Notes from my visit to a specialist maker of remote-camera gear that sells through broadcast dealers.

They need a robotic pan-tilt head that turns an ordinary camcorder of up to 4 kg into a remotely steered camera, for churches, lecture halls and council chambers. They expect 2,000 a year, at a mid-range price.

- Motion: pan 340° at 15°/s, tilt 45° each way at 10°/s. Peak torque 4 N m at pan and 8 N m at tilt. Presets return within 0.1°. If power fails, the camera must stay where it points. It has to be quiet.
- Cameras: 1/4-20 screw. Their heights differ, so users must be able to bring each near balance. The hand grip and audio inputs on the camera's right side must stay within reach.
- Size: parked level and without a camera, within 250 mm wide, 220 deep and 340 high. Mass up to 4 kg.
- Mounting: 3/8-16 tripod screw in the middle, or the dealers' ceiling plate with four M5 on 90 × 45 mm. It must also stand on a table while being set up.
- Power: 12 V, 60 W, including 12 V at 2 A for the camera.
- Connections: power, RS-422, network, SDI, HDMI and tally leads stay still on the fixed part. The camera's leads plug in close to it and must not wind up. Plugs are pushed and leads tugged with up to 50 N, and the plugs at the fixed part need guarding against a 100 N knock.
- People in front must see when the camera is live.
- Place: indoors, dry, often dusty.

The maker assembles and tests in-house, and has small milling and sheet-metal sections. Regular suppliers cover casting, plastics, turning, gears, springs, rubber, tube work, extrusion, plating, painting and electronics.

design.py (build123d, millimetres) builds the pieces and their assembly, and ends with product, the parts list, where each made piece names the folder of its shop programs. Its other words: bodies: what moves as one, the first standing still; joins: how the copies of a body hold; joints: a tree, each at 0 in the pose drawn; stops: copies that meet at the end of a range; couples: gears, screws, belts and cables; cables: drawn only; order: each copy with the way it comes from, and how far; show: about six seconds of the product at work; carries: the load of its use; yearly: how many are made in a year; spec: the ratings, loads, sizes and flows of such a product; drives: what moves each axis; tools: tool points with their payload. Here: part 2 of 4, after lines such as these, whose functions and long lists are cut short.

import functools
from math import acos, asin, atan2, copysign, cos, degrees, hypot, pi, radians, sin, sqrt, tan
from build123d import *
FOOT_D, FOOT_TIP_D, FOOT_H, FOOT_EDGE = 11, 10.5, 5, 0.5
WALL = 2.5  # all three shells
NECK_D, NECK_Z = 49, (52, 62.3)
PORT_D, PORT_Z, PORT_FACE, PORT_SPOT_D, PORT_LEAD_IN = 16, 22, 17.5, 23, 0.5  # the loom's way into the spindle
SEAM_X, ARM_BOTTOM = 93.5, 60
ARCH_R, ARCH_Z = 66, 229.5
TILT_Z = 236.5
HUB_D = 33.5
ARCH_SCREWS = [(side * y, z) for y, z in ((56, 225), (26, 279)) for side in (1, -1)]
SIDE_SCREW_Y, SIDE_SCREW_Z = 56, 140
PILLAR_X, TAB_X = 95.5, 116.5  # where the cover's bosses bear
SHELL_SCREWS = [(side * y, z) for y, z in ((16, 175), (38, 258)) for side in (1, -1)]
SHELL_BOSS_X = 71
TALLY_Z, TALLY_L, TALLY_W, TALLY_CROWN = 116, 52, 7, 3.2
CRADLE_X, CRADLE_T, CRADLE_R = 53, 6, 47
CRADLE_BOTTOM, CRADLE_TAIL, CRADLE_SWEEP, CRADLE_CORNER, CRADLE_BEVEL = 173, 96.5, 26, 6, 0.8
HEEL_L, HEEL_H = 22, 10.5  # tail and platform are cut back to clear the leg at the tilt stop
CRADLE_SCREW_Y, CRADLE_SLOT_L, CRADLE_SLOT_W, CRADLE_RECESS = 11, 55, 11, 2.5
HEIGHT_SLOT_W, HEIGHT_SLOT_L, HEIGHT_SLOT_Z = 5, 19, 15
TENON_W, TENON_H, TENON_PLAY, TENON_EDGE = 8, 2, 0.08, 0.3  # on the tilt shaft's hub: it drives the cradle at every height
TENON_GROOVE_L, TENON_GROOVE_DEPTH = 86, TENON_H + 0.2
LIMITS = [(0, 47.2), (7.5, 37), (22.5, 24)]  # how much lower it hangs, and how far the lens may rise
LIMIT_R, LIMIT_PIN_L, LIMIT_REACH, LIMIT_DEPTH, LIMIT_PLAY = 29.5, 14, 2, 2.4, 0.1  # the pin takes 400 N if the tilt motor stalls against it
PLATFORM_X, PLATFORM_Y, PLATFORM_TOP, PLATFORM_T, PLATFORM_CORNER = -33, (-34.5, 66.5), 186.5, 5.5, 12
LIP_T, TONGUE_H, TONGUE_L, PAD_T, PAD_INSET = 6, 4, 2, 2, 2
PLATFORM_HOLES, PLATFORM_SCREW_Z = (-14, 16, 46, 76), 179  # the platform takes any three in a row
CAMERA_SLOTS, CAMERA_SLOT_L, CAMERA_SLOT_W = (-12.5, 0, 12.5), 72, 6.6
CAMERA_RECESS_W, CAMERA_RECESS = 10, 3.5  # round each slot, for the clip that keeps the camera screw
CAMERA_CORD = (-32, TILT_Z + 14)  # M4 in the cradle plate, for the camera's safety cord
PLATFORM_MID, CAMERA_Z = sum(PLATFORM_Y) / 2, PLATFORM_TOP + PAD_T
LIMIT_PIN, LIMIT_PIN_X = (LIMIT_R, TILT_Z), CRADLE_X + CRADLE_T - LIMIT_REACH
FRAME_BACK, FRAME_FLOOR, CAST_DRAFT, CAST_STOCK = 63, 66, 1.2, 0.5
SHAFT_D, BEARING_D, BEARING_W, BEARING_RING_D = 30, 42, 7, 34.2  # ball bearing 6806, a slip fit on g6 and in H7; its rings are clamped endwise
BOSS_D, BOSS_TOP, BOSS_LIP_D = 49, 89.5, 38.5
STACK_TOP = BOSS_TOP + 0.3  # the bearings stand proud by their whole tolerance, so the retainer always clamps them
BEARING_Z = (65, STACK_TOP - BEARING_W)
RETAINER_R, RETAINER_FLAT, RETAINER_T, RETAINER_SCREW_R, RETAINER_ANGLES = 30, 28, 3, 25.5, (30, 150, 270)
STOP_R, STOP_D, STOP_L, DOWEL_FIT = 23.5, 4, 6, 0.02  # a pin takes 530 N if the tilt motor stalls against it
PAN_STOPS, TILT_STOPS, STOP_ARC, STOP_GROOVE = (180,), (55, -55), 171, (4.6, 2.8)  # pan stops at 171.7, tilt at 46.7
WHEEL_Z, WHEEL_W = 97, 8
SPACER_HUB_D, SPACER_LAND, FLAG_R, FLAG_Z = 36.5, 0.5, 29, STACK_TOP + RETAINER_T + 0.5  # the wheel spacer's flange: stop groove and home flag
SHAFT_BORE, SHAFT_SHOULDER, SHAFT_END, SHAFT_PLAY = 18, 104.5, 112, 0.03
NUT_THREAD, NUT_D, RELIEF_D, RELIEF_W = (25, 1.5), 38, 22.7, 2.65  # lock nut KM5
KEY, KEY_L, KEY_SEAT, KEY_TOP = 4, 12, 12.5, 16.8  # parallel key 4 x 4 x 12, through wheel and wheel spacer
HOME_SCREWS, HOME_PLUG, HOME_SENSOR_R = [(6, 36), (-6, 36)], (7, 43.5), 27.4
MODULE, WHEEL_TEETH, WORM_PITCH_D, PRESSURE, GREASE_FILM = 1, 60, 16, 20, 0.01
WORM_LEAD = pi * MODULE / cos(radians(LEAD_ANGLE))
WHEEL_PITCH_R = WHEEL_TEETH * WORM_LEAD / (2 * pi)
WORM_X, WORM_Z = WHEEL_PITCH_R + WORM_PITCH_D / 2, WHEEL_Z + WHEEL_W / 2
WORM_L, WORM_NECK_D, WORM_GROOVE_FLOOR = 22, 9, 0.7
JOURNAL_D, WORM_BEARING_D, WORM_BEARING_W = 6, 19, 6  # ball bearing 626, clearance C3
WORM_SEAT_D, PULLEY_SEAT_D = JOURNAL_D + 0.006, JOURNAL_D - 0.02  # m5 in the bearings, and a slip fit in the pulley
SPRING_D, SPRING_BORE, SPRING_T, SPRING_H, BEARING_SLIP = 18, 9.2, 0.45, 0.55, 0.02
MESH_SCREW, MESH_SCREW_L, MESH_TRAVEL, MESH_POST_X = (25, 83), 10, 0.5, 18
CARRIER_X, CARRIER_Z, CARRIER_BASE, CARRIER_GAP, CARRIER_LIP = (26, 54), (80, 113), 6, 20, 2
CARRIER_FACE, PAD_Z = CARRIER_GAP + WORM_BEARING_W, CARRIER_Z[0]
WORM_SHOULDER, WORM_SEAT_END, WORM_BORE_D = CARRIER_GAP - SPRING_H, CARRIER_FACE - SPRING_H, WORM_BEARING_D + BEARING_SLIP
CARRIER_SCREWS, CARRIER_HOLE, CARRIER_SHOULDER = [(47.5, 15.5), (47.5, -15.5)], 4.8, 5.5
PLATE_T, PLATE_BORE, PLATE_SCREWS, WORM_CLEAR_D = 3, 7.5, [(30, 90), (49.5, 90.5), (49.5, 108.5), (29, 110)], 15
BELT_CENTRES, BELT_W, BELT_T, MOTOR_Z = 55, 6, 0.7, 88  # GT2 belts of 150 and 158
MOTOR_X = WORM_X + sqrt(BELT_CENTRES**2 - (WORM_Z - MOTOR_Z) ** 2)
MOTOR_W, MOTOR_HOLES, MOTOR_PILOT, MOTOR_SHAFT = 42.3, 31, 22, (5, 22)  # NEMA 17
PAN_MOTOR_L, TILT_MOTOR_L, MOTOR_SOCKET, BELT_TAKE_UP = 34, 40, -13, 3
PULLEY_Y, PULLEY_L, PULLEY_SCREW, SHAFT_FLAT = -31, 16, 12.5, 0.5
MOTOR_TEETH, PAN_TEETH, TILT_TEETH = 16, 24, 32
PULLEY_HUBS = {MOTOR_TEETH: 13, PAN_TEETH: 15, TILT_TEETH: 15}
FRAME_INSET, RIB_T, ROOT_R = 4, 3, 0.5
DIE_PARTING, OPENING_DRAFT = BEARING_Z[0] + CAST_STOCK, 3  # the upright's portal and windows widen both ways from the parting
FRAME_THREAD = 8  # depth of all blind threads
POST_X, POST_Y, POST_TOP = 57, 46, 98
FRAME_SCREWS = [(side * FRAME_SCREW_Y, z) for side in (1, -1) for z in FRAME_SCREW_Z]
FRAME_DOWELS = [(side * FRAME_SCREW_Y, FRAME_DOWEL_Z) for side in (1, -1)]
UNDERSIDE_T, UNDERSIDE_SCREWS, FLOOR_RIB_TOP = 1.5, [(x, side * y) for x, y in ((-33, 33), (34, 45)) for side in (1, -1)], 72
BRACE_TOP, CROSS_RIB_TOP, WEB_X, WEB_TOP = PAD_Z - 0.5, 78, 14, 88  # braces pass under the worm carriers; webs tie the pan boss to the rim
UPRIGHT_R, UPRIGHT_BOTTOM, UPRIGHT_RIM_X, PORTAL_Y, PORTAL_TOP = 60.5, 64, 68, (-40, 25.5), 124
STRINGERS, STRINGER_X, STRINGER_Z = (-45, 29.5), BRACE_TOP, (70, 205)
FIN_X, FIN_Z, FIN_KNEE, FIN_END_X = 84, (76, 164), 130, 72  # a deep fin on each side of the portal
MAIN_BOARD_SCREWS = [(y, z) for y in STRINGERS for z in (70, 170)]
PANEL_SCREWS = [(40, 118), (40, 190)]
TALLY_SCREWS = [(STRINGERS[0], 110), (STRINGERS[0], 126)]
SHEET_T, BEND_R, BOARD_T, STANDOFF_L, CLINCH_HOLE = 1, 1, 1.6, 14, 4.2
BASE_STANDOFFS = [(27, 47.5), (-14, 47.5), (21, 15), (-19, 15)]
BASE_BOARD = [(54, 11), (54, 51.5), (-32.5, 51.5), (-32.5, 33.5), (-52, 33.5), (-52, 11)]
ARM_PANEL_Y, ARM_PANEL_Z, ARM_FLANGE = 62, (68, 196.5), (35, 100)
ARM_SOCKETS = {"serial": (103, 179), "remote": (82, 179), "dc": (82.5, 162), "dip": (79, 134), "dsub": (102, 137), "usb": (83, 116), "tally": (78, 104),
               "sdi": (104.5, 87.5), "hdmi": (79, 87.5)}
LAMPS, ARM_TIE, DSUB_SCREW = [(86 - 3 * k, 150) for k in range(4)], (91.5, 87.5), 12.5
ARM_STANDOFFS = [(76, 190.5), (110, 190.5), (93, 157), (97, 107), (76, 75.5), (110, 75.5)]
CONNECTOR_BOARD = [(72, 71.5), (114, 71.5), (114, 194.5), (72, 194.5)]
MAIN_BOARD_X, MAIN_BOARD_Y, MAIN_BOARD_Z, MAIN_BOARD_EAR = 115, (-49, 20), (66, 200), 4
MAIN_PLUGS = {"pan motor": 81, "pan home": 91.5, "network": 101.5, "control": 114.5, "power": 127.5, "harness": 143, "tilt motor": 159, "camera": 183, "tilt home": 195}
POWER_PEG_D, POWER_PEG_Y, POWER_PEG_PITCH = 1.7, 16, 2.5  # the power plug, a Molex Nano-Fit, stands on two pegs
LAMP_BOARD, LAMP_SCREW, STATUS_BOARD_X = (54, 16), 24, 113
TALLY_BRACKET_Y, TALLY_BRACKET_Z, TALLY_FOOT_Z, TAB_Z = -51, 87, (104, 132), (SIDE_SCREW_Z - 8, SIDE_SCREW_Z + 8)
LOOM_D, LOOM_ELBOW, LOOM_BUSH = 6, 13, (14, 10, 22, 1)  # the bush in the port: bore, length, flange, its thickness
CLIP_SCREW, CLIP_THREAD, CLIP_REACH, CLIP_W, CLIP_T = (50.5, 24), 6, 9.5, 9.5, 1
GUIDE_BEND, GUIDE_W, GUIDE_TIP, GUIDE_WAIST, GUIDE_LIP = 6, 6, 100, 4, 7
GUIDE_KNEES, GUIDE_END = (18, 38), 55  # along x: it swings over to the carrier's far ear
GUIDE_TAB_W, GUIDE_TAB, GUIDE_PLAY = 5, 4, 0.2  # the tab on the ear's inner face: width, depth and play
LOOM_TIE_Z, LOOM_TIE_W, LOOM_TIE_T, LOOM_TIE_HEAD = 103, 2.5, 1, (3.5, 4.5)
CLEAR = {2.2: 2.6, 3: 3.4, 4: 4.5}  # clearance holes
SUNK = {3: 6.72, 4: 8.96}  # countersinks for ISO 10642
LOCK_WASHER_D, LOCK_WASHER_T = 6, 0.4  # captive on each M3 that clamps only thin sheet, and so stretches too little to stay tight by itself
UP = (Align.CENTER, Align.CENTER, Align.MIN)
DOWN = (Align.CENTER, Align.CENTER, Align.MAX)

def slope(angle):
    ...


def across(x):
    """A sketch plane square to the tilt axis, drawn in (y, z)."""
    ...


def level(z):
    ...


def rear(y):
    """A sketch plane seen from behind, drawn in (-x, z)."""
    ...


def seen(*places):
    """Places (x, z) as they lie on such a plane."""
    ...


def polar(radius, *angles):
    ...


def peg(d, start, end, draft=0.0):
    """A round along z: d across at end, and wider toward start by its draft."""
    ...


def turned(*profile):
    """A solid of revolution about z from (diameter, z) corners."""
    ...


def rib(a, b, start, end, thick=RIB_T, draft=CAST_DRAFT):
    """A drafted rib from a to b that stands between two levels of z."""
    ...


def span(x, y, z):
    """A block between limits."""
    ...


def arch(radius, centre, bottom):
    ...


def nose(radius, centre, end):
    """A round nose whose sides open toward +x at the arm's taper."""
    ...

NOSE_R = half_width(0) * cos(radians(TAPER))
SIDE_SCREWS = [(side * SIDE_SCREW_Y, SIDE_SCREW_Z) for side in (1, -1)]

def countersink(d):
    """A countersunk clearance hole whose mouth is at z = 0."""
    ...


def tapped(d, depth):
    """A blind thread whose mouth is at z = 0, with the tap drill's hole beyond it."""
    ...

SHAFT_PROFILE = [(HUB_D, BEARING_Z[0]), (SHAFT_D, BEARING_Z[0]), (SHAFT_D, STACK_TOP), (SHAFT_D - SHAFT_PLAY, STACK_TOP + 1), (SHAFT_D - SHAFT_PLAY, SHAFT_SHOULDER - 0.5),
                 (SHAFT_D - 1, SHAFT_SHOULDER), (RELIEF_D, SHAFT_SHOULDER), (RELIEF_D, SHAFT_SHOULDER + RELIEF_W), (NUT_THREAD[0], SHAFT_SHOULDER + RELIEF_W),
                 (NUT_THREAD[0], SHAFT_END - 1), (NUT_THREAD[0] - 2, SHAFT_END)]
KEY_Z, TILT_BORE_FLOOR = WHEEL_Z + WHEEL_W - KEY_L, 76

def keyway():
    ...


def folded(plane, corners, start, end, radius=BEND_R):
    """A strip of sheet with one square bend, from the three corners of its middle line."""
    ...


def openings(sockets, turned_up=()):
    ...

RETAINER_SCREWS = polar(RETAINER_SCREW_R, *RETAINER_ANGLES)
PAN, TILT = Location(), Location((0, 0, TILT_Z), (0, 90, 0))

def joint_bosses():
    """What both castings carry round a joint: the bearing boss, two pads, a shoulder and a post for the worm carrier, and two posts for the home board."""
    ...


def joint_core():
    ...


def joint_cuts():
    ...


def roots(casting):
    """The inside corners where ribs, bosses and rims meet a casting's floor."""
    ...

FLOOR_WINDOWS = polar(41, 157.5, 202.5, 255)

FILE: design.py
@functools.cache
def floor_casting():
    edge, end = NOSE_R - FRAME_INSET, FRAME_BACK + CAST_STOCK + (POST_TOP - FRAME_FLOOR) * slope(CAST_DRAFT)
    with BuildPart() as rim:  # low round the nose, and rising to brace the two posts
        with BuildSketch(level(FRAME_FLOOR)):
            add(nose(edge, 0, end))
        extrude(amount=POST_TOP - FRAME_FLOOR, taper=CAST_DRAFT)
        with BuildSketch(level(POST_TOP)):
            add(nose(edge - RIB_T, 0, POST_X))
        extrude(amount=FRAME_FLOOR - POST_TOP, taper=CAST_DRAFT, mode=Mode.SUBTRACT)
        with BuildSketch(level(POST_TOP)):
            Rectangle(2 * end + 10, 2 * POST_Y, align=(Align.MIN, Align.CENTER))
        extrude(amount=FRAME_FLOOR - POST_TOP, taper=CAST_DRAFT, mode=Mode.SUBTRACT)
        with BuildSketch(Plane.XZ):
            Polygon((-ARCH_R, FLOOR_RIB_TOP), (-2 * WEB_X, FLOOR_RIB_TOP), (WEB_X / 2, WEB_TOP + 1), (POST_X - 4, POST_TOP), (-ARCH_R, POST_TOP), align=None)
        extrude(amount=ARCH_R, both=True, mode=Mode.SUBTRACT)
    with BuildPart() as frame:
        with BuildSketch(level(FRAME_BACK)):
            add(nose(edge, 0, end))
            with Locations(*FLOOR_WINDOWS):
                Circle(8, mode=Mode.SUBTRACT)
        extrude(amount=FRAME_FLOOR - FRAME_BACK)
        add(rim.part)
        add(joint_bosses())
        for angle in (135, 180, 225):
            add(rib(*polar(BOSS_D / 2 - 1, angle), *polar(edge - 1.5, angle), FRAME_FLOOR, FLOOR_RIB_TOP - 0.5))
        for side in (1, -1):
            add(rib((WEB_X, side * 20), (POST_X + 2, side * (POST_Y + 4)), FRAME_FLOOR, BRACE_TOP))
            add(rib((WEB_X, side * 18), (WEB_X, side * (edge - 1)), FRAME_FLOOR, WEB_TOP))
        add(rib(*[(CARRIER_SCREWS[0][0], side * (POST_Y - 3.5)) for side in (1, -1)], FRAME_FLOOR, CROSS_RIB_TOP))
        with Locations(*UNDERSIDE_SCREWS):
            add(peg(6.5, FRAME_FLOOR, FLOOR_RIB_TOP - 2, CAST_DRAFT))
        add(joint_core(), mode=Mode.SUBTRACT)
        fillet(roots(frame.part), ROOT_R)
    return frame.part


def make_floor_frame():
    with BuildPart() as frame:
        add(floor_casting())
        add(joint_cuts(), mode=Mode.SUBTRACT)
        split(bisect_by=across(FRAME_BACK), keep=Keep.BOTTOM)
        with Locations(*UNDERSIDE_SCREWS):
            add(peg(3, FRAME_BACK, FLOOR_RIB_TOP), mode=Mode.SUBTRACT)
        with Locations(Plane.YZ):
            for places, d in ((FRAME_SCREWS, 4), (FRAME_DOWELS, 4 - DOWEL_FIT)):
                with Locations(*places):
                    add(peg(d, POST_X - 1.5, FRAME_BACK), mode=Mode.SUBTRACT)
    return frame.part


UPRIGHT_WINDOWS, SHELL_CUP_X = [(0, 146, 28, 30), (-31, 150, 14, 36), (0, 275, 24, 12)], SHELL_BOSS_X + 3


def shell_cup_core():
    return peg(7, FRAME_BACK, SHELL_BOSS_X, 3)


@functools.cache
def upright_casting():
    """Drawn in (y, z, x), lying on its back."""
    joint, edge = Plane.YZ.location.inverse() * TILT, RIB_T / 2 + 0.3 - UPRIGHT_R
    with BuildPart() as fin:  # along the front edge, falling toward the tilt axis
        add(rib((edge, FRAME_FLOOR), (edge, ARCH_SCREWS[0][1]), FRAME_FLOOR, FIN_X))
        split(bisect_by=Plane((edge, FIN_KNEE, FIN_X), z_dir=(0, FIN_X - FIN_END_X, ARCH_Z - FIN_KNEE)), keep=Keep.BOTTOM)
    with BuildPart() as frame:
        with BuildSketch(level(FRAME_BACK)):
            add(arch(UPRIGHT_R, ARCH_Z, UPRIGHT_BOTTOM))
        extrude(amount=UPRIGHT_RIM_X - FRAME_BACK)
        chamfer(frame.edges().group_by(Axis.Z)[0].filter_by(lambda e: e.center().Y > UPRIGHT_BOTTOM + 1), 2.5)
        with BuildSketch(level(UPRIGHT_RIM_X)):
            add(arch(UPRIGHT_R - RIB_T - 1, ARCH_Z, POST_TOP))
        extrude(amount=FRAME_FLOOR - UPRIGHT_RIM_X, taper=5, mode=Mode.SUBTRACT)
        with BuildSketch(level(DIE_PARTING)):
            with Locations((sum(PORTAL_Y) / 2, UPRIGHT_BOTTOM)):  # the pan drive and the loom pass here
                RectangleRounded(PORTAL_Y[1] - PORTAL_Y[0], 2 * (PORTAL_TOP - UPRIGHT_BOTTOM), 6)
            for y, z, width, height in UPRIGHT_WINDOWS:
                with Locations((y, z)):
                    RectangleRounded(width, height, 5)
        extrude(amount=UPRIGHT_RIM_X - FRAME_BACK, both=True, taper=-OPENING_DRAFT, mode=Mode.SUBTRACT)
        with Locations(joint):
            add(joint_bosses())
        for y in STRINGERS:
            add(rib((y, STRINGER_Z[0]), (y, STRINGER_Z[1]), FRAME_FLOOR, STRINGER_X))
            add(rib((y, STRINGER_Z[1]), (copysign(21, y), TILT_Z - 10), FRAME_FLOOR, STRINGER_X - 0.5))
            with Locations((y, STRINGER_Z[1])):  # a pad for an ejector pin
                add(peg(5, FRAME_FLOOR, STRINGER_X + 0.5, CAST_DRAFT))
        add(rib(*[(y, TILT_Z - CARRIER_SCREWS[0][0]) for y in STRINGERS], FRAME_FLOOR, CROSS_RIB_TOP))
        add(rib(*[(STRINGERS[1], z) for z in FIN_Z], FRAME_FLOOR, FIN_X))
        add(fin.part)
        for y, z in ARCH_SCREWS:
            reach = BOSS_D / 2 / hypot(y, z - TILT_Z)
            root = (-RETAINER_SCREW_R, TILT_Z) if y < 0 and z < TILT_Z else (y * reach, TILT_Z + (z - TILT_Z) * reach)
            add(rib(root, (y, z), FRAME_FLOOR, SHELL_CUP_X))
        with Locations(*ARCH_SCREWS):
            add(peg(5.8, FRAME_FLOOR, PILLAR_X, CAST_DRAFT))
        with Locations(*MAIN_BOARD_SCREWS, *TALLY_SCREWS):
            add(peg(6.2, FRAME_FLOOR, PAD_Z + CAST_STOCK, CAST_DRAFT))
        add(rib((BOSS_D / 2 - 2, TILT_Z), (LIMIT_R + 5, TILT_Z), FRAME_FLOOR, LIMIT_PIN_X + LIMIT_PIN_L, 2 * HOME_SCREWS[0][0]))  # the cradle's stop pin is pressed in flush with this pad
        with Locations(*PANEL_SCREWS):
            add(peg(8, FRAME_FLOOR, UPRIGHT_RIM_X, 5))
        with Locations(*SHELL_SCREWS):
            add(peg(12.5, FRAME_FLOOR, SHELL_CUP_X, 2))
            add(shell_cup_core(), mode=Mode.SUBTRACT)
        with Locations(joint):
            add(joint_core(), mode=Mode.SUBTRACT)
        fillet(roots(frame.part), ROOT_R)
    return frame.part


def make_upright_frame():
    with BuildPart() as frame:
        add(upright_casting())
        with Locations(Plane.YZ.location.inverse() * TILT):
            add(joint_cuts(), mode=Mode.SUBTRACT)
        for places, top in ((ARCH_SCREWS, PILLAR_X), (MAIN_BOARD_SCREWS + TALLY_SCREWS, PAD_Z)):
            with Locations(*[(y, z, top) for y, z in places]):
                add(peg(7, 0, 1), mode=Mode.SUBTRACT)
                add(tapped(3, FRAME_THREAD), mode=Mode.SUBTRACT)
        for places, d in ((FRAME_SCREWS, CLEAR[4]), (FRAME_DOWELS, 4 + DOWEL_FIT), ([LIMIT_PIN], STOP_D - DOWEL_FIT), (PANEL_SCREWS, 3), (SHELL_SCREWS, CLEAR[3])):
            with Locations(*places):
                add(peg(d, FRAME_BACK, SHELL_CUP_X), mode=Mode.SUBTRACT)
    return frame.part


def make_underside_cover():
    with BuildPart() as cover:
        with BuildSketch():
            add(nose(NOSE_R - WALL - 0.5, 0, SEAM_X - 0.3))
            Circle(NECK_D / 2 + 0.6, mode=Mode.SUBTRACT)
            with Locations(*UNDERSIDE_SCREWS):
                Circle(CLEAR[3] / 2, mode=Mode.SUBTRACT)
        extrude(amount=UNDERSIDE_T)
    return cover.part


# ======================================================================== The pieces of a joint

SPACER_L = BEARING_Z[1] - BEARING_Z[0] - BEARING_W
SPACER_BORE, SPACER_LEAD_IN, COLLAR_D, COLLAR_RISE = SHAFT_D + 0.1, 0.5, BOSS_LIP_D - 0.6, 1.5
COLLAR = [(HUB_D, 0), (HUB_D, SPACER_LAND), (COLLAR_D, COLLAR_RISE), (COLLAR_D, SPACER_L - COLLAR_RISE), (HUB_D, SPACER_L - SPACER_LAND), (HUB_D, SPACER_L)]
STOP_FLANGE = [(HUB_D, STACK_TOP), (HUB_D, STACK_TOP + SPACER_LAND), (SPACER_HUB_D, STACK_TOP + SPACER_LAND), (SPACER_HUB_D, FLAG_Z), (2 * FLAG_R, FLAG_Z), (2 * FLAG_R, WHEEL_Z)]
OUTER_SPACER_D = BEARING_D - 0.1


def ring(bore, outside, length, edge=0.0):
    with BuildPart() as body:
        Cylinder(outside / 2, length, align=UP)
        Hole(bore / 2)
        if edge:
            chamfer(body.edges().filter_by(GeomType.CIRCLE), edge)
    return body.part


def spacer_bore(start, end):
    """With a lead-in for the shaft at each end."""
    mouth = SPACER_BORE + 2 * SPACER_LEAD_IN
    return [(mouth, end), (SPACER_BORE, end - SPACER_LEAD_IN), (SPACER_BORE, start + SPACER_LEAD_IN), (mouth, start)]


def make_outer_spacer():
    return ring(BOSS_LIP_D, OUTER_SPACER_D, SPACER_L)


def make_inner_spacer():
    """Its collar keeps it within 0.3 of the axis in the outer spacer, until the shaft comes through."""
    return turned(*COLLAR, *spacer_bore(0, SPACER_L))


def make_wheel_spacer():
    """The stop pins run in the groove of its flange. The rim is the home flag: whole for half a turn, so the sensor knows on which side of home the joint stands."""
    width, depth = STOP_GROOVE
    with BuildPart() as spacer:
        add(turned(*STOP_FLANGE, *spacer_bore(STACK_TOP, WHEEL_Z)))
        add(span((0, KEY_TOP), (-KEY / 2, KEY / 2), (STACK_TOP, WHEEL_Z)), mode=Mode.SUBTRACT)
        with BuildSketch(level(FLAG_Z)):
            Circle(FLAG_R + 1)
            Circle(STOP_R, mode=Mode.SUBTRACT)
            split(bisect_by=Plane.YZ, keep=Keep.BOTTOM)
            SlotArc(CenterArc((0, 0), STOP_R, 180 - STOP_ARC, 2 * STOP_ARC, mode=Mode.PRIVATE), width)
        extrude(amount=depth, dir=(0, 0, 1), mode=Mode.SUBTRACT)
    return spacer.part


def retainer_outline():
    with BuildSketch() as shape:
        Circle(RETAINER_R)
        Circle(BOSS_LIP_D / 2, mode=Mode.SUBTRACT)
        with Locations((0, RETAINER_R + 2.3)):  # the home board reaches in here
            RectangleRounded(14, 20, 1.5, mode=Mode.SUBTRACT)
        with Locations((RETAINER_FLAT, 0)):  # and the worm passes here
            Rectangle(RETAINER_R, RETAINER_R, align=(Align.MIN, Align.CENTER), mode=Mode.SUBTRACT)
    return shape.sketch


def make_bearing_retainer():
    """Clamps the outer rings, and carries the stop pins: one for pan, two for tilt."""
    with BuildPart() as retainer:
        extrude(retainer_outline(), RETAINER_T, dir=(0, 0, 1))
        with Locations(*polar(STOP_R, *PAN_STOPS, *TILT_STOPS)):
            Hole((STOP_D - DOWEL_FIT) / 2)
        with Locations(*[(x, y, RETAINER_T) for x, y in RETAINER_SCREWS]):
            add(countersink(3), mode=Mode.SUBTRACT)
    return retainer.part


WORM_TIP_D, WORM_ROOT_D = WORM_PITCH_D + 2 * MODULE, WORM_PITCH_D - 2.5 * MODULE
WORM_END = PULLEY_Y - PULLEY_L
WORM_FLAT = (WORM_END, PULLEY_Y - PULLEY_SCREW + 3.5)


def make_worm():
    """Single start, right-handed; the pulley's end points to -z. Cut in toughened bar, so no quench warps it; seats ground, flanks polished."""
    root, rise = WORM_ROOT_D / 2, 2.25 * MODULE + 0.2
    wide = WORM_GROOVE_FLOOR / 2 + rise * slope(PRESSURE)
    with BuildPart() as groove:
        with BuildSketch(Plane.XZ):
            Polygon((root, -WORM_GROOVE_FLOOR / 2), (root + rise, -wide), (root + rise, wide), (root, WORM_GROOVE_FLOOR / 2), align=None)
        with BuildLine():
            Helix(WORM_LEAD, WORM_LEAD, root)
        sweep(is_frenet=True)
    with BuildPart() as worm:
        add(turned((0, WORM_END), (PULLEY_SEAT_D - 0.8, WORM_END), (PULLEY_SEAT_D, WORM_END + 0.4), (PULLEY_SEAT_D, -WORM_SEAT_END - 1), (WORM_SEAT_D, -WORM_SEAT_END),
                   (WORM_SEAT_D, -WORM_SHOULDER), (WORM_NECK_D, -WORM_SHOULDER), (WORM_NECK_D, -WORM_L / 2 - 2),
                   (WORM_ROOT_D - 1, -WORM_L / 2), (WORM_TIP_D, 1.5 - WORM_L / 2), (WORM_TIP_D, WORM_L / 2 - 1.5), (WORM_ROOT_D - 1, WORM_L / 2), (WORM_NECK_D, WORM_L / 2 + 2),
                   (WORM_NECK_D, WORM_SHOULDER), (WORM_SEAT_D, WORM_SHOULDER), (WORM_SEAT_D, WORM_SEAT_END), (WORM_SEAT_D - 0.8, WORM_SEAT_END + 0.4), (0, WORM_SEAT_END + 0.4)))
        for k in range(-4, 4):
            with Locations((0, 0, k * WORM_LEAD)):
                add(groove.part, mode=Mode.SUBTRACT)
        add(span((-JOURNAL_D, JOURNAL_D), (-JOURNAL_D, SHAFT_FLAT - JOURNAL_D / 2), WORM_FLAT), mode=Mode.SUBTRACT)
    return worm.part


def carrier_section():
    """The extruded channel, in (y, z)."""
    (bottom, top), far = CARRIER_Z, CARRIER_FACE + CARRIER_LIP
    with BuildSketch() as shape:
        Polygon((-CARRIER_FACE, bottom), (far, bottom), (far, top), (CARRIER_GAP, top), (CARRIER_GAP, bottom + CARRIER_BASE),
                (-CARRIER_GAP, bottom + CARRIER_BASE), (-CARRIER_GAP, top), (-CARRIER_FACE, top), align=None)
        corners = shape.vertices().sort_by_distance((far, top, 0))
        fillet(corners[2:], 0.5)
        fillet(shape.vertices().sort_by_distance((far, top, 0))[:2], BEND_R + 0.2)  # under the loom guide's lip and tab
    return shape.sketch


def make_worm_carrier():
    """Both bearing seats are bored in line. It is pushed against the frame's shoulder and its own mesh screw, and then clamped."""
    with BuildPart() as carrier:
        with BuildSketch(across(CARRIER_X[0])):
            add(carrier_section())
        extrude(amount=CARRIER_X[1] - CARRIER_X[0])
        with Locations(Plane.XZ):
            with Locations((WORM_X, WORM_Z)):
                add(turned((0, CARRIER_FACE), (WORM_BORE_D + 0.8, CARRIER_FACE), (WORM_BORE_D, CARRIER_FACE - 0.4), (WORM_BORE_D, -WORM_SEAT_END), (WORM_CLEAR_D, -WORM_SEAT_END),
                           (WORM_CLEAR_D, -CARRIER_FACE - CARRIER_LIP), (0, -CARRIER_FACE - CARRIER_LIP)), mode=Mode.SUBTRACT)
            with Locations(*PLATE_SCREWS):
                add(peg(3, CARRIER_GAP, CARRIER_FACE), mode=Mode.SUBTRACT)
        with Locations(Plane.YZ * Pos(*MESH_SCREW)):  # tapped at the front, and clear for the key behind
            add(peg(3, CARRIER_X[0], CARRIER_X[0] + MESH_SCREW_L), mode=Mode.SUBTRACT)
            add(peg(CLEAR[3], CARRIER_X[0] + MESH_SCREW_L, CARRIER_X[1]), mode=Mode.SUBTRACT)
        with Locations(*CARRIER_SCREWS):
            add(peg(CARRIER_HOLE, PAD_Z, PAD_Z + CARRIER_BASE), mode=Mode.SUBTRACT)
        with Locations((*CLIP_SCREW, CARRIER_Z[1])):
            add(tapped(3, CLIP_THREAD), mode=Mode.SUBTRACT)
    return carrier.part


MOTOR_SCREWS = [(MOTOR_X + i * MOTOR_HOLES / 2, MOTOR_Z + k * MOTOR_HOLES / 2) for i in (1, -1) for k in (1, -1)]


def make_motor_plate():
    """Presses the disc spring onto the worm's bearings; the motor slides in its slots to tension the belt."""
    (x0, x1), (z0, z1), half = CARRIER_X, CARRIER_Z, MOTOR_W / 2 - 0.6
    with BuildPart() as plate:
        with BuildSketch() as shape:
            Polygon((x0 - 1, z0 + 2), (x1 + 2, z0 + 2), (MOTOR_X - half - 1, MOTOR_Z - half), (MOTOR_X + half + 1.5, MOTOR_Z - half), (MOTOR_X + half + 1.5, MOTOR_Z + half),
                    (MOTOR_X - half, MOTOR_Z + half), (x1 + 2, z1 + 1), (x0 - 1, z1 + 1), align=None)
            fillet(shape.vertices(), 3)
            with Locations((WORM_X, WORM_Z)):
                Circle(PLATE_BORE / 2, mode=Mode.SUBTRACT)
            with Locations(*PLATE_SCREWS):
                Circle(CLEAR[3] / 2, mode=Mode.SUBTRACT)
            with Locations((MOTOR_X, MOTOR_Z)):
                SlotCenterToCenter(BELT_TAKE_UP, MOTOR_PILOT + 0.4, mode=Mode.SUBTRACT)
            with Locations(*MOTOR_SCREWS):
                SlotCenterToCenter(BELT_TAKE_UP, CLEAR[3], mode=Mode.SUBTRACT)
        extrude(amount=PLATE_T)
    return plate.part


HUB_SCREWS = [(0, CRADLE_SCREW_Y), (0, -CRADLE_SCREW_Y)]
HUB_FACE = CRADLE_X + CRADLE_T
TENON_TIP, TENON_FLANK = HUB_FACE - TENON_H, (TENON_W - TENON_PLAY) / 2


def make_tilt_shaft():
    with BuildPart() as shaft:
        add(turned((0, TENON_TIP), (HUB_D - 0.8, TENON_TIP), (HUB_D, TENON_TIP + 0.4), *SHAFT_PROFILE, (SHAFT_BORE, SHAFT_END), (SHAFT_BORE, TILT_BORE_FLOOR),
                   (0, TILT_BORE_FLOOR - SHAFT_BORE / 2 * slope(20))))
        with BuildSketch(Plane.YZ):  # the tenon stands between two steps
            Polygon((TENON_FLANK - TENON_EDGE, TENON_TIP), (HUB_D, TENON_TIP), (HUB_D, HUB_FACE), (TENON_FLANK, HUB_FACE), (TENON_FLANK, TENON_TIP + TENON_EDGE), align=None)
            mirror(about=Plane.YZ)
        extrude(amount=HUB_D, both=True, mode=Mode.SUBTRACT)
        add(keyway(), mode=Mode.SUBTRACT)
        with Locations(*[Location((x, y, HUB_FACE), (180, 0, 0)) for x, y in HUB_SCREWS]):
            add(tapped(4, 10), mode=Mode.SUBTRACT)
    return shaft.part


# ======================================================================== Arm panel, tally bracket and boards

DSUB_SCREWS = [(ARM_SOCKETS["dsub"][0], ARM_SOCKETS["dsub"][1] + side * DSUB_SCREW) for side in (1, -1)]
BEND_ZONE = BEND_R + SHEET_T


def make_arm_panel():
    """One flange stands on the upright frame; the tab takes a screw of the outer cover."""
    near, far, middle = UPRIGHT_RIM_X + SHEET_T / 2, TAB_X - SHEET_T / 2, ARM_PANEL_Y - SHEET_T / 2
    with BuildPart() as panel:
        add(span((UPRIGHT_RIM_X + BEND_ZONE, TAB_X - BEND_ZONE), (ARM_PANEL_Y - SHEET_T, ARM_PANEL_Y), ARM_PANEL_Z))
        add(folded(Plane.XY, [(near, ARM_FLANGE[0]), (near, middle), (near + 3, middle)], ARM_FLANGE[1], ARM_PANEL_Z[1]))
        add(folded(Plane.XY, [(far - 3, middle), (far, middle), (far, SIDE_SCREW_Y - 5.5)], *TAB_Z))
        with BuildSketch(rear(ARM_PANEL_Y)):
            add(openings(ARM_SOCKETS, turned_up=("hdmi",)))
            with Locations(*seen(((LAMPS[0][0] + LAMPS[-1][0]) / 2, LAMPS[0][1]))):
                RectangleRounded(12, 4, 0.3)
            with Locations(*seen(ARM_TIE, *ARM_STANDOFFS)):
                Circle(CLINCH_HOLE / 2)
            with Locations(*seen(*DSUB_SCREWS)):
                Circle(3.2 / 2)
        extrude(amount=-SHEET_T, mode=Mode.SUBTRACT)
        with Locations(Plane.YZ):
            with Locations(*PANEL_SCREWS):
                add(peg(CLEAR[3], UPRIGHT_RIM_X, UPRIGHT_RIM_X + SHEET_T), mode=Mode.SUBTRACT)
            with Locations(SIDE_SCREWS[0]):
                add(peg(CLINCH_HOLE, TAB_X - SHEET_T, TAB_X), mode=Mode.SUBTRACT)
    return panel.part

LAMP_SCREWS = [(LAMP_SCREW, 0), (-LAMP_SCREW, 0)]


def make_tally_bracket():
    near, far, middle = PAD_Z + SHEET_T / 2, TAB_X - SHEET_T / 2, TALLY_BRACKET_Y + SHEET_T / 2
    face = (TALLY_BRACKET_Y, TALLY_BRACKET_Y + SHEET_T)
    with BuildPart() as bracket:
        add(span((PAD_Z + BEND_ZONE, SEAM_X + 9), face, (TALLY_BRACKET_Z, TAB_Z[1])))
        add(span((SEAM_X, TAB_X - BEND_ZONE), face, TAB_Z))
        add(folded(Plane.XY, [(near, STRINGERS[0] + 5), (near, middle), (near + 3, middle)], *TALLY_FOOT_Z))
        add(folded(Plane.XY, [(far - 3, middle), (far, middle), (far, -SIDE_SCREW_Y - 5)], *TAB_Z))
        with Locations(Plane.YZ):
            with Locations(*TALLY_SCREWS):
                add(peg(CLEAR[3], PAD_Z, PAD_Z + SHEET_T), mode=Mode.SUBTRACT)
            with Locations(SIDE_SCREWS[1]):
                add(peg(CLINCH_HOLE, TAB_X - SHEET_T, TAB_X), mode=Mode.SUBTRACT)
        with Locations(*[rear(0) * Pos(-SEAM_X, TALLY_Z + z) for z, _ in LAMP_SCREWS]):
            add(peg(CLEAR[2.2], *face), mode=Mode.SUBTRACT)
    return bracket.part


GUIDE_Z, LOOM_Y = CARRIER_Z[1], CLIP_SCREW[1] - CLIP_REACH
GUIDE_ROOT = LOOM_D / 2 + SHEET_T + GUIDE_BEND  # where the tongue starts to bend


def make_loom_guide():
    """Reaches from the pan carrier into the spindle's bore, and holds the loom on the axis. A lip and a tab straddle the carrier's ear, so it turns neither way on its screw"""
    (near, far), half, middle, tongue = GUIDE_KNEES, GUIDE_W / 2, GUIDE_Z + SHEET_T / 2, (LOOM_D + SHEET_T) / 2
    lip = CARRIER_FACE + CARRIER_LIP + SHEET_T / 2
    tab = CARRIER_GAP - GUIDE_PLAY - SHEET_T / 2
    edge, inner = lip - SHEET_T / 2 - BEND_R, tab + SHEET_T / 2 + BEND_R
    with BuildPart() as guide:
        with BuildSketch(level(GUIDE_Z)):
            Polygon((GUIDE_ROOT, -half), (near + 2, -half), (far + 2, LOOM_Y - half - 1), (GUIDE_END, LOOM_Y - half - 1), (GUIDE_END, edge), (CARRIER_X[0], edge), (CARRIER_X[0], inner),
                    (far - 2, inner), (far - 2, LOOM_Y + half), (near - 2, half), (GUIDE_ROOT, half), align=None)
            with Locations(CLIP_SCREW):
                Circle(CLEAR[3] / 2, mode=Mode.SUBTRACT)
        extrude(amount=SHEET_T)
        add(folded(Plane.XZ, [(tongue, GUIDE_TIP), (tongue, middle), (GUIDE_ROOT + 1, middle)], -half, half, GUIDE_BEND))
        add(folded(Plane.YZ, [(edge - 0.5, middle), (lip, middle), (lip, GUIDE_Z - GUIDE_LIP)], far - 2, CLIP_SCREW[0] - 5))
        add(folded(Plane.YZ, [(inner + 0.5, middle), (tab, middle), (tab, GUIDE_Z - GUIDE_TAB)], CARRIER_X[0], CARRIER_X[0] + GUIDE_TAB_W))
        for side in (1, -1):  # a waist for the tie
            add(span((0, GUIDE_ROOT), (side * GUIDE_WAIST / 2, side * GUIDE_W), (LOOM_TIE_Z - 0.1, LOOM_TIE_Z + LOOM_TIE_W + 0.1)), mode=Mode.SUBTRACT)
    return guide.part


def box_corners(x, y):
    return [(x[0], y[0]), (x[1], y[0]), (x[1], y[1]), (x[0], y[1])]


def main_board_corners():
    """With an ear for each rear screw; the leads come round the rear edge between the ears."""
    (front, edge), (bottom, top), ear = MAIN_BOARD_Y, MAIN_BOARD_Z, MAIN_BOARD_EAR
    (_, low), (y, high) = MAIN_BOARD_SCREWS[2:]
    return [(front, bottom), (y + ear, bottom), (y + ear, low + ear), (edge, low + ear), (edge, high - ear), (y + ear, high - ear), (y + ear, high + ear), (edge, high + ear), (edge, top), (front, top)]


BOARDS = {  # outline, screw holes and their size
    "base": (seen(*BASE_BOARD), seen(*BASE_STANDOFFS), 3.2),
    "connector": (seen(*CONNECTOR_BOARD), seen(*ARM_STANDOFFS), 3.2),
    "main": (main_board_corners(), MAIN_BOARD_SCREWS, 3.2),
    "lamp": (box_corners(*[(-size / 2, size / 2) for size in LAMP_BOARD]), LAMP_SCREWS, 2.4),
    "home": ([(6, 22.8), (6, 30.5), (10.5, 32), (10.5, 48), (-10.5, 48), (-10.5, 32), (-6, 30.5), (-6, 22.8)], HOME_SCREWS, 3.2),
}
BOARD_CORNER = 1


def make_board(which):
    corners, holes, d = BOARDS[which]
    with BuildPart() as board:
        with BuildSketch() as shape:
            Polygon(*corners, align=None)
            fillet(shape.vertices(), BOARD_CORNER)
            with Locations(*holes):
                Circle(d / 2, mode=Mode.SUBTRACT)
            if which == "main":
                with Locations((POWER_PEG_Y, MAIN_PLUGS["power"])), GridLocations(0, POWER_PEG_PITCH, 1, 2):
                    Circle(POWER_PEG_D / 2, mode=Mode.SUBTRACT)
        extrude(amount=BOARD_T, dir=(0, 0, 1))
    return board.part


# ======================================================================== Cradle

def cradle_outline():
    """In (y, z): an arch about the tilt axis, with a tail along the platform."""
    with BuildSketch() as shape:
        with BuildLine():
            Polyline((-CRADLE_R, TILT_Z), (-CRADLE_R, CRADLE_BOTTOM), (CRADLE_TAIL - HEEL_L, CRADLE_BOTTOM), (CRADLE_TAIL, CRADLE_BOTTOM + HEEL_H), (CRADLE_TAIL, CAMERA_Z),
                     (CRADLE_R, CAMERA_Z), (CRADLE_R, TILT_Z))
            ThreePointArc((CRADLE_R, TILT_Z), (0, TILT_Z + CRADLE_R), (-CRADLE_R, TILT_Z))
        make_face()
        fillet(shape.vertices().sort_by_distance((CRADLE_R, CAMERA_Z, 0))[0], CRADLE_SWEEP)
        fillet(shape.vertices().group_by(Axis.Y)[0], CRADLE_CORNER)
        fillet(shape.vertices().group_by(Axis.X)[-1], 2)
    return shape.sketch


GROOVE_START = PLATFORM_Y[0] - 5


def limit_pocket():
    """All the places that the frame's pin may take, seen from the plate. Its slanting upper flank is the stop"""
    flank = [(y, TILT_Z + drop + z) for drop, angle in LIMITS for y, z in polar(LIMIT_R, angle)]
    (inner, top), outer, most = flank[0], LIMIT_R + 0.3, LIMITS[-1][0]
    with BuildSketch() as shape:
        Polygon((inner, 2 * TILT_Z - top - most), (outer, 2 * TILT_Z - top - most), (outer, TILT_Z + most + 6), *flank[::-1], align=None)
        offset(amount=STOP_D / 2 + LIMIT_PLAY)
    return shape.sketch


def make_cradle_plate():
    """Drawn in (y, z), with its back on z = 0 and its recesses toward the camera."""
    with BuildPart() as plate:
        extrude(cradle_outline(), -CRADLE_T, dir=(0, 0, 1))
        chamfer(plate.edges().group_by(Axis.Z)[0], CRADLE_BEVEL)
        extrude(limit_pocket(), -LIMIT_DEPTH, dir=(0, 0, 1), mode=Mode.SUBTRACT)
        with BuildSketch(level(-CRADLE_T)):
            with Locations((CRADLE_SCREW_Y, TILT_Z), (-CRADLE_SCREW_Y, TILT_Z)):
                SlotOverall(CRADLE_SLOT_L, CRADLE_SLOT_W, rotation=90)
        extrude(amount=CRADLE_RECESS, mode=Mode.SUBTRACT)
        with BuildSketch(level(-CRADLE_T)):
            with Locations((CRADLE_SCREW_Y, TILT_Z), (-CRADLE_SCREW_Y, TILT_Z)):
                Circle(CLEAR[4] / 2)
                with Locations((0, HEIGHT_SLOT_Z), (0, -HEIGHT_SLOT_Z)):
                    SlotOverall(HEIGHT_SLOT_L, HEIGHT_SLOT_W, rotation=90)
        extrude(amount=CRADLE_T, mode=Mode.SUBTRACT)
        with BuildSketch(level(-CRADLE_T)):
            with Locations((GROOVE_START + CRADLE_TAIL, PLATFORM_TOP - TONGUE_H / 2)):
                SlotOverall(2 * CRADLE_TAIL, TONGUE_H + 0.4)
        extrude(amount=TONGUE_L + 0.3, mode=Mode.SUBTRACT)
        with BuildSketch():  # for the tilt shaft's tenon
            with Locations((0, TILT_Z)):
                SlotOverall(TENON_GROOVE_L, TENON_W, rotation=90)
        extrude(amount=-TENON_GROOVE_DEPTH, mode=Mode.SUBTRACT)
        with Locations(CAMERA_CORD):
            Hole(4 / 2)
        with Locations(*[(y, PLATFORM_SCREW_Z) for y in PLATFORM_HOLES]):
            add(countersink(3), mode=Mode.SUBTRACT)
    return plate.part


def platform_section():
    """The extruded angle with its tongue, in (x, z)."""
    under, lip = PLATFORM_TOP - PLATFORM_T, CRADLE_X - LIP_T
    with BuildSketch() as shape:
        Polygon((PLATFORM_X, under), (lip, under), (lip, CRADLE_BOTTOM), (CRADLE_X, CRADLE_BOTTOM), (CRADLE_X, PLATFORM_TOP - TONGUE_H),
                (CRADLE_X + TONGUE_L, PLATFORM_TOP - TONGUE_H), (CRADLE_X + TONGUE_L, PLATFORM_TOP), (PLATFORM_X, PLATFORM_TOP), align=None)
        fillet(shape.vertices().sort_by_distance((lip, under, 0))[0], 1.5)
        fillet(shape.vertices().group_by(Axis.X)[-1] + shape.vertices().group_by(Axis.Y)[0], 0.5)
    return shape.sketch


def camera_slots(width):
    with BuildSketch() as slots:
        with Locations(*[(x, PLATFORM_MID) for x in CAMERA_SLOTS]):
            SlotCenterToCenter(CAMERA_SLOT_L - CAMERA_SLOT_W, width, rotation=90)
    return slots.sketch


def platform_plan(inset, end, slot):
    with BuildSketch() as shape:
        Polygon(*box_corners((PLATFORM_X + inset, end), (PLATFORM_Y[0] + inset, PLATFORM_Y[1] - inset)), align=None)
        fillet(shape.vertices().group_by(Axis.X)[0], PLATFORM_CORNER - inset)
        add(camera_slots(slot), mode=Mode.SUBTRACT)
    return shape.sketch


HEEL_START = PLATFORM_Y[1] - HEEL_L
HEEL_END = HEEL_START + (PLATFORM_TOP - PLATFORM_T - CRADLE_BOTTOM) * HEEL_L / HEEL_H


def make_platform():
    under = PLATFORM_TOP - PLATFORM_T
    with BuildPart() as platform:
        with BuildSketch(Plane.XZ.offset(-PLATFORM_Y[1])):
            add(platform_section())
        extrude(amount=PLATFORM_Y[1] - PLATFORM_Y[0])
        with BuildSketch(level(CRADLE_BOTTOM)):
            add(platform_plan(0, HUB_FACE, CAMERA_SLOT_W))
        extrude(amount=PLATFORM_TOP - CRADLE_BOTTOM, mode=Mode.INTERSECT)
        with BuildSketch(level(PLATFORM_TOP)):
            add(camera_slots(CAMERA_RECESS_W))
        extrude(amount=-CAMERA_RECESS, mode=Mode.SUBTRACT)
        with BuildSketch(across(CRADLE_X)):  # heel
            Polygon((HEEL_START, CRADLE_BOTTOM), (PLATFORM_Y[1], CRADLE_BOTTOM), (PLATFORM_Y[1], under), (HEEL_END, under), align=None)
        extrude(amount=-2 * LIP_T, mode=Mode.SUBTRACT)
        with Locations(*[Plane.YZ * Pos(y, PLATFORM_SCREW_Z) for y in PLATFORM_HOLES[:3]]):
            add(peg(3, CRADLE_X - LIP_T - 1.5, CRADLE_X), mode=Mode.SUBTRACT)
    return platform.part


def make_platform_pad():
    with BuildPart() as pad:
        extrude(platform_plan(PAD_INSET, CRADLE_X - PAD_INSET, CAMERA_RECESS_W), PAD_T, dir=(0, 0, 1))
    return pad.part


# ======================================================================== Bought parts

def shank(d, length, tip=None):
    tip = tip or 0.12 * d
    return [(0, -length), (d - 2 * min(tip, 0.4 * d), -length), (d, tip - length)]


def with_hex_socket(body, top, across_flats, depth):
    with BuildPart() as screw:
        add(body)
        with BuildSketch(level(top)):
            RegularPolygon(across_flats / 2, 6, major_radius=False)
        extrude(amount=-depth, mode=Mode.SUBTRACT)
    return screw.part


@functools.cache
def make_pan_screw(d, length, tapping=False):
    head, high = {2.2: (4.2, 1.8), 2.9: (5.5, 2.4), 3: (5.6, 2.4)}[d]
    with BuildPart() as screw:
        add(turned(*shank(d, length, 0.8 * d * tapping), (d, 0), (head, 0), (head, 0.5 * high), (0.85 * head, 0.8 * high), (0.57 * head, high), (0, high)))
        with BuildSketch(level(high)):
            Rectangle(0.52 * head, 0.13 * head)
            Rectangle(0.13 * head, 0.52 * head)
        extrude(amount=-0.6 * high, mode=Mode.SUBTRACT)
    return screw.part


@functools.cache
def make_button_screw(d, length):
    head, high = 1.9 * d, 0.55 * d
    return with_hex_socket(turned(*shank(d, length), (d, 0), (head, 0), (head, 0.2 * high), (0.78 * head, 0.68 * high), (0.45 * head, high), (0, high)), high, {3: 2, 4: 2.5}[d], 0.6 * high)


def with_lock_washer(plain):
    """A screw with its captive serrated washer, which bears at z = 0 and is drawn pressed flat"""
    with BuildPart() as screw:
        Cylinder(LOCK_WASHER_D / 2, LOCK_WASHER_T, align=UP)
        with Locations((0, 0, LOCK_WASHER_T)):
            add(plain)
    return screw.part


def make_flanged_screw(length):
    return with_hex_socket(turned(*shank(4, length), (4, 0), (9.4, 0), (9.4, 0.8), (6.9, 0.8), (5.6, 1.7), (3.4, 2.2), (0, 2.2)), 2.2, 2.5, 1.3)


@functools.cache
def make_cap_screw(length):
    return with_hex_socket(turned(*shank(4, length), (4, 0), (7, 0), (7, 3.6), (6.3, 4), (0, 4)), 4, 3, 2.2)


@functools.cache
def make_sunk_screw(d, length):
    return with_hex_socket(turned(*shank(d, length), (d, (d - SUNK[d]) / 2), (SUNK[d], 0), (0, 0)), 0, {3: 2, 4: 2.5}[d], 0.44 * d)


def make_set_screw(length=4):
    return with_hex_socket(turned(*shank(3, length), (3, 0), (0, 0)), 0, 1.5, 1.6)


def make_disc_spring():
    """As fitted: its inner rim on the motor plate at z = 0, its outer rim on the bearing's outer ring."""
    return turned((SPRING_BORE, 0), (SPRING_D, SPRING_H - SPRING_T), (SPRING_D, SPRING_H), (SPRING_BORE, SPRING_T))


def make_dowel(d, length):
    return turned((0, 0), (0.8 * d, 0), (d, 0.1 * d), (d, length - 0.1 * d), (0.8 * d, length), (0, length))


def hexagon(across_flats, start, end):
    with BuildPart() as body:
        with BuildSketch(level(start)):
            RegularPolygon(across_flats / 2, 6, major_radius=False)
        extrude(amount=end - start)
    return body.part


def make_nut(across_flats, bore, high):
    with BuildPart() as nut:
        add(hexagon(across_flats, 0, high))
        Hole(bore / 2)
    return nut.part


def make_hex_post(across_flats, high, d, stud, socket):
    """A male and female standoff, or a D-sub's jack screw."""
    with BuildPart() as post:
        add(hexagon(across_flats, 0, high))
        add(peg(d, -stud, 0))
        add(peg(d, high - socket, high), mode=Mode.SUBTRACT)
    return post.part


def make_clinch_nut():
    return turned((3, -0.9), (CLINCH_HOLE, -0.9), (CLINCH_HOLE, 0), (6.3, 0), (6.3, 1.5), (3, 1.5))


def make_lock_nut():
    with BuildPart() as nut:
        add(turned((NUT_THREAD[0], 0), (NUT_D - 2, 0), (NUT_D, 1), (NUT_D, 5), (32, SHAFT_END - WHEEL_Z - WHEEL_W), (NUT_THREAD[0], SHAFT_END - WHEEL_Z - WHEEL_W)))
        with PolarLocations(NUT_D / 2, 4, 45):
            Box(4, 5, 20, mode=Mode.SUBTRACT)
    return nut.part


def make_key():
    return span((KEY_SEAT, KEY_SEAT + KEY), (-KEY / 2, KEY / 2), (0, KEY_L))


def wheel_gap(height):
    """What the worm's thread sweeps out of the wheel, at a height over its axis. In that plane the worm is a rack."""
    def flank(side, u):
        """The point that touches the rack's flank at u from the worm's axis."""
        r = hypot(u, height)
        half = (WORM_LEAD - WORM_GROOVE_FLOOR) / 2 + GREASE_FILM - (r - WORM_ROOT_D / 2) * slope(PRESSURE)
        y = WORM_LEAD * atan2(height, u) / (2 * pi) + side * half
        contact = (u - WORM_PITCH_D / 2) / (WORM_LEAD / (2 * pi) * height / r**2 + side * slope(PRESSURE) * u / r)
        return Vector(WORM_X - u, contact, height).rotate(Axis.Z, degrees((y - contact) / WHEEL_PITCH_R))
    root, tip = sqrt((WORM_TIP_D / 2 + 0.6) ** 2 - height**2), WORM_PITCH_D / 2 - 1.5 * MODULE
    left, right = [[flank(side, u) for u in (root, (root + tip) / 2, tip)] for side in (1, -1)]
    return Face(Wire([Edge.make_three_point_arc(*left), Edge.make_line(left[2], right[2]), Edge.make_three_point_arc(*right[::-1]), Edge.make_line(right[0], left[0])]))


def make_worm_wheel():
    """Throated, so it meets the worm along lines: 200 MPa at the tilt's rated torque. Its middle is on z = 0, with a gap toward +x."""
    with BuildPart() as gap:
        loft([wheel_gap(k * (WHEEL_W / 4 + 0.05)) for k in range(-2, 3)])
    with BuildPart() as wheel:
        with BuildSketch(Plane.XZ) as section:
            with Locations((SHAFT_D / 2, 0)):
                Rectangle(WHEEL_PITCH_R + 1.4 * MODULE - SHAFT_D / 2, WHEEL_W, align=(Align.MIN, Align.CENTER))
            chamfer(section.vertices().group_by(Axis.X)[0], 0.4)
            with Locations((WORM_X, 0)):
                Circle(WORM_PITCH_D / 2 - MODULE, mode=Mode.SUBTRACT)
        revolve(axis=Axis.Z)
        add(span((0, KEY_TOP), (-KEY / 2, KEY / 2), (-WHEEL_W, WHEEL_W)), mode=Mode.SUBTRACT)
        with PolarLocations(0, WHEEL_TEETH):
            add(gap.part, mode=Mode.SUBTRACT)
    return wheel.part


def make_loom_bush():
    """Covers both edges of the spindle's port. Its flange lies on the spot face, at z = 0."""
    bore, length, flange, thick = LOOM_BUSH
    return turned((bore + 0.6, thick - length), (PORT_D - 0.6, thick - length), (PORT_D + 0.04, thick + 1 - length), (PORT_D + 0.04, 0), (flange, 0), (flange, thick),
                  (bore + 2 * thick, thick), (bore + 0.6 * thick, 0.7 * thick), (bore, 0), (bore, thick + 0.5 - length))


def make_loom_tie():
    """Drawn tight round the loom and the waist of its guide."""
    with BuildSketch() as held:
        Circle(LOOM_D / 2)
        Rectangle(LOOM_D / 2 + SHEET_T, GUIDE_WAIST, align=(Align.MIN, Align.CENTER))
    with BuildPart() as tie:
        with BuildSketch():
            Circle(LOOM_D / 2 + LOOM_TIE_T)
            with Locations((LOOM_TIE_T, 0)):
                RectangleRounded(LOOM_D + 2 * SHEET_T, GUIDE_WAIST + 2 * LOOM_TIE_T, LOOM_TIE_T)
            with Locations((-LOOM_D / 2, 0)):
                Rectangle(*LOOM_TIE_HEAD, align=(Align.MAX, Align.CENTER))
            add(held.sketch, mode=Mode.SUBTRACT)
        extrude(amount=LOOM_TIE_W)
    return tie.part


def make_loom_clip():
    """Its screw is at the origin, and its loop toward -y."""
    with BuildPart() as clip:
        with BuildSketch(Plane.YZ):
            with Locations((-CLIP_REACH, 0)):
                Rectangle(CLIP_REACH + 4, 2 * CLIP_T, align=Align.MIN)
            with Locations((-CLIP_REACH, CLIP_T + LOOM_D / 2)):
                Circle(LOOM_D / 2 + CLIP_T)
                Circle(LOOM_D / 2, mode=Mode.SUBTRACT)
        extrude(amount=CLIP_W / 2, both=True)
        Hole(CLEAR[3] / 2)
    return clip.part


def make_foot():
    with BuildPart() as foot:
        Cone(FOOT_TIP_D / 2, FOOT_D / 2, FOOT_H, align=DOWN)
        fillet(foot.edges().group_by(Axis.Z)[0], FOOT_EDGE)
    return foot.part


def make_motor_stator(length):
    """Its face is on z = 0, and its socket at the back."""
    with BuildPart() as motor:
        for start, end, corner in ((0, -8, 4), (-8, 9 - length, 6), (9 - length, -length, 4)):
            with BuildSketch(level(start)) as section:
                Rectangle(MOTOR_W, MOTOR_W)
                chamfer(section.vertices(), corner)
            extrude(amount=end - start)
        add(peg(MOTOR_PILOT, 0, 2))
        add(span((MOTOR_SOCKET - 3, MOTOR_SOCKET + 3), (-6, 6), (-length - 3, -length)))
        add(turned((0, 2), (MOTOR_SHAFT[0] + 0.1, 2), (MOTOR_SHAFT[0] + 0.1, -5), (24.4, -5), (24.4, 5 - length), (0, 5 - length)), mode=Mode.SUBTRACT)
        with GridLocations(MOTOR_HOLES, MOTOR_HOLES, 2, 2):
            add(peg(3, -4.5, 0), mode=Mode.SUBTRACT)
    return motor.part


def make_motor_rotor(length):
    d, out = MOTOR_SHAFT
    with BuildPart() as rotor:
        add(turned((0, out), (d - 0.8, out), (d, out - 0.4), (d, -5.1), (24.3, -5.1), (24.3, 5.1 - length), (0, 5.1 - length)))
        add(span((-d, d), (d / 2 - SHAFT_FLAT, d), (out - 15, out)), mode=Mode.SUBTRACT)
    return rotor.part


def pulley_radius(teeth):
    return teeth / pi - 0.254  # over the teeth of a 2 mm pitch


def make_pulley(teeth, bore):
    r, hub = pulley_radius(teeth), PULLEY_HUBS[teeth]
    flange = max(hub + 0.5, round(2 * r + 2.4))
    with BuildPart() as pulley:
        add(turned((0, 0), (flange, 0), (flange, 1), (0, 1)))
        with BuildSketch(level(1)):
            Circle(r)
            with PolarLocations(r - 0.15, teeth):
                Circle(0.6, mode=Mode.SUBTRACT)
        extrude(amount=BELT_W + 1)
        add(turned((0, BELT_W + 2), (flange, BELT_W + 2), (flange, BELT_W + 3), (hub, BELT_W + 3), (hub, PULLEY_L), (0, PULLEY_L)))
        Hole(bore / 2)
        with Locations(Plane.ZX * Pos(PULLEY_SCREW, 0)):
            add(peg(3, 0, hub), mode=Mode.SUBTRACT)
    return pulley.part


def make_belt(teeth):
    """Round the worm's pulley at the origin and the motor's on +x, without its teeth"""
    def loop(more):
        big, small = pulley_radius(teeth) + more, pulley_radius(MOTOR_TEETH) + more
        angle = degrees(acos((big - small) / BELT_CENTRES))
        (a, b), (c, d) = polar(big, angle, -angle), [(BELT_CENTRES + x, y) for x, y in polar(small, -angle, angle)]
        with BuildSketch() as shape:
            with BuildLine():
                ThreePointArc(a, (-big, 0), b)
                Line(b, c)
                ThreePointArc(c, (BELT_CENTRES + small, 0), d)
                Line(d, a)
            make_face()
        return shape.sketch
    with BuildPart() as belt:
        with BuildSketch():
            add(loop(BELT_T))
            add(loop(0.02), mode=Mode.SUBTRACT)
        extrude(amount=BELT_W)
    return belt.part


# Sockets stand on their board at z = 0; the panel lies between PANEL_IN and PANEL_OUT.
PANEL_IN, PANEL_OUT = STANDOFF_L - SHEET_T, STANDOFF_L
DC_THREAD, BNC_THREAD, JACK_SCREW = (8, 0.75), (12.7, 25.4 / 28), (2.85, 25.4 / 40)
BNC_TIP = 36


def make_rj45():
    with BuildPart() as socket:
        Box(16, 13.6, PANEL_OUT + 1.5, align=UP)
        for half, edge in ((5.95, -2.2), (3.15, -4), (2.05, -5.4)):
            add(span((-half, half), (edge, 4.8), (3, PANEL_OUT + 2)), mode=Mode.SUBTRACT)
    return socket.part


def make_mini_din():
    with BuildPart() as socket:
        Box(13, 13, PANEL_OUT + 0.5, align=UP)
        with BuildSketch(level(PANEL_OUT + 0.5)):
            Circle(4.9)
            Circle(4, mode=Mode.SUBTRACT)
            with Locations(*[(x, 2) for x in (-2, 0, 2)], *[(x, 0) for x in (-2.6, -0.6, 2.6)], (-1.3, -2), (1.3, -2)):
                Circle(0.5)
        extrude(amount=-7, mode=Mode.SUBTRACT)
    return socket.part


def make_dc_socket():
    d, top = DC_THREAD[0], PANEL_OUT + 5
    return turned((0, 0), (10.5, 0), (10.5, PANEL_IN), (d, PANEL_IN), (d, top), (5.7, top), (5.7, top - 9), (2, top - 9), (2, top - 1.5), (0, top - 1))


def make_phone_jack():
    with BuildPart() as socket:
        Box(7, 7, PANEL_IN, align=UP)
        add(peg(5.6, PANEL_IN, PANEL_OUT + 1))
        add(peg(3.6, 1, PANEL_OUT + 1), mode=Mode.SUBTRACT)
    return socket.part


def make_bnc():
    d, thread_end = BNC_THREAD[0], PANEL_OUT + 8
    with BuildPart() as socket:
        Box(14.5, 14.5, PANEL_IN, align=UP)
        add(turned((0, PANEL_IN), (d, PANEL_IN), (d, thread_end), (9.6, thread_end), (9.6, BNC_TIP), (8.3, BNC_TIP), (8.3, BNC_TIP - 8), (4.6, BNC_TIP - 8),
                   (4.6, BNC_TIP - 3), (1.4, BNC_TIP - 3), (1.4, BNC_TIP - 8), (0, BNC_TIP - 8)))
        with Locations(*[Location((0, 0, BNC_TIP - 4.2), (0, side * 90, 0)) for side in (1, -1)]):
            add(peg(2, 4.4, 5.5))
    return socket.part


def make_hdmi():
    outline = lambda w, h: [(-w, h), (-w, -0.3 * h), (1.8 - w, -h), (w - 1.8, -h), (w, -0.3 * h), (w, h)]
    with BuildPart() as socket:
        with BuildSketch():
            Polygon(*outline(7.5, 2.8), align=None)
        extrude(amount=PANEL_OUT + 0.5)
        with BuildSketch(level(PANEL_OUT + 0.5)):
            Polygon(*outline(7, 2.3), align=None)
            Rectangle(11, 1.3, mode=Mode.SUBTRACT)
        extrude(amount=-7, mode=Mode.SUBTRACT)
    return socket.part


def make_usb():
    with BuildPart() as socket:
        Box(13.2, 5.8, PANEL_OUT + 1, align=UP)
        with BuildSketch(level(PANEL_OUT + 1)):
            Rectangle(12.5, 5.1)
            with Locations((0, 1.2)):
                Rectangle(11.1, 1.8, mode=Mode.SUBTRACT)
        extrude(amount=-9, mode=Mode.SUBTRACT)
    return socket.part


def make_dsub():
    with BuildPart() as socket:
        with BuildSketch():
            RectangleRounded(12.5, 30.8, 1)
        extrude(amount=PANEL_IN)
        with BuildSketch(level(PANEL_IN)) as shell:
            Trapezoid(17.2, 7.9, 80, rotation=90)
            fillet(shell.vertices(), 2.4)
        extrude(amount=6)
        with Locations(*[(1.42, 2.77 * k) for k in range(-2, 3)], *[(-1.42, 2.77 * (k + 0.5)) for k in range(-2, 2)]):
            add(peg(1.1, PANEL_IN, PANEL_IN + 6), mode=Mode.SUBTRACT)
        with Locations((0, DSUB_SCREW), (0, -DSUB_SCREW)):
            add(peg(JACK_SCREW[0], PANEL_IN - 6, PANEL_IN), mode=Mode.SUBTRACT)
    return socket.part


def make_dip_switch():
    with BuildPart() as switch:
        Box(7, 21, PANEL_OUT + 0.5, align=UP)
        with Locations((0, 0, PANEL_OUT + 0.5)):
            with GridLocations(1, 2.54, 1, 8):
                Box(4, 1.5, 2, mode=Mode.SUBTRACT)
                with Locations((-1, 0)):
                    Box(1.6, 1.3, 2)
    return switch.part


def make_panel_lamp():
    return span((-1.25, 1.25), (-1.75, 1.75), (0, PANEL_OUT + 0.5))
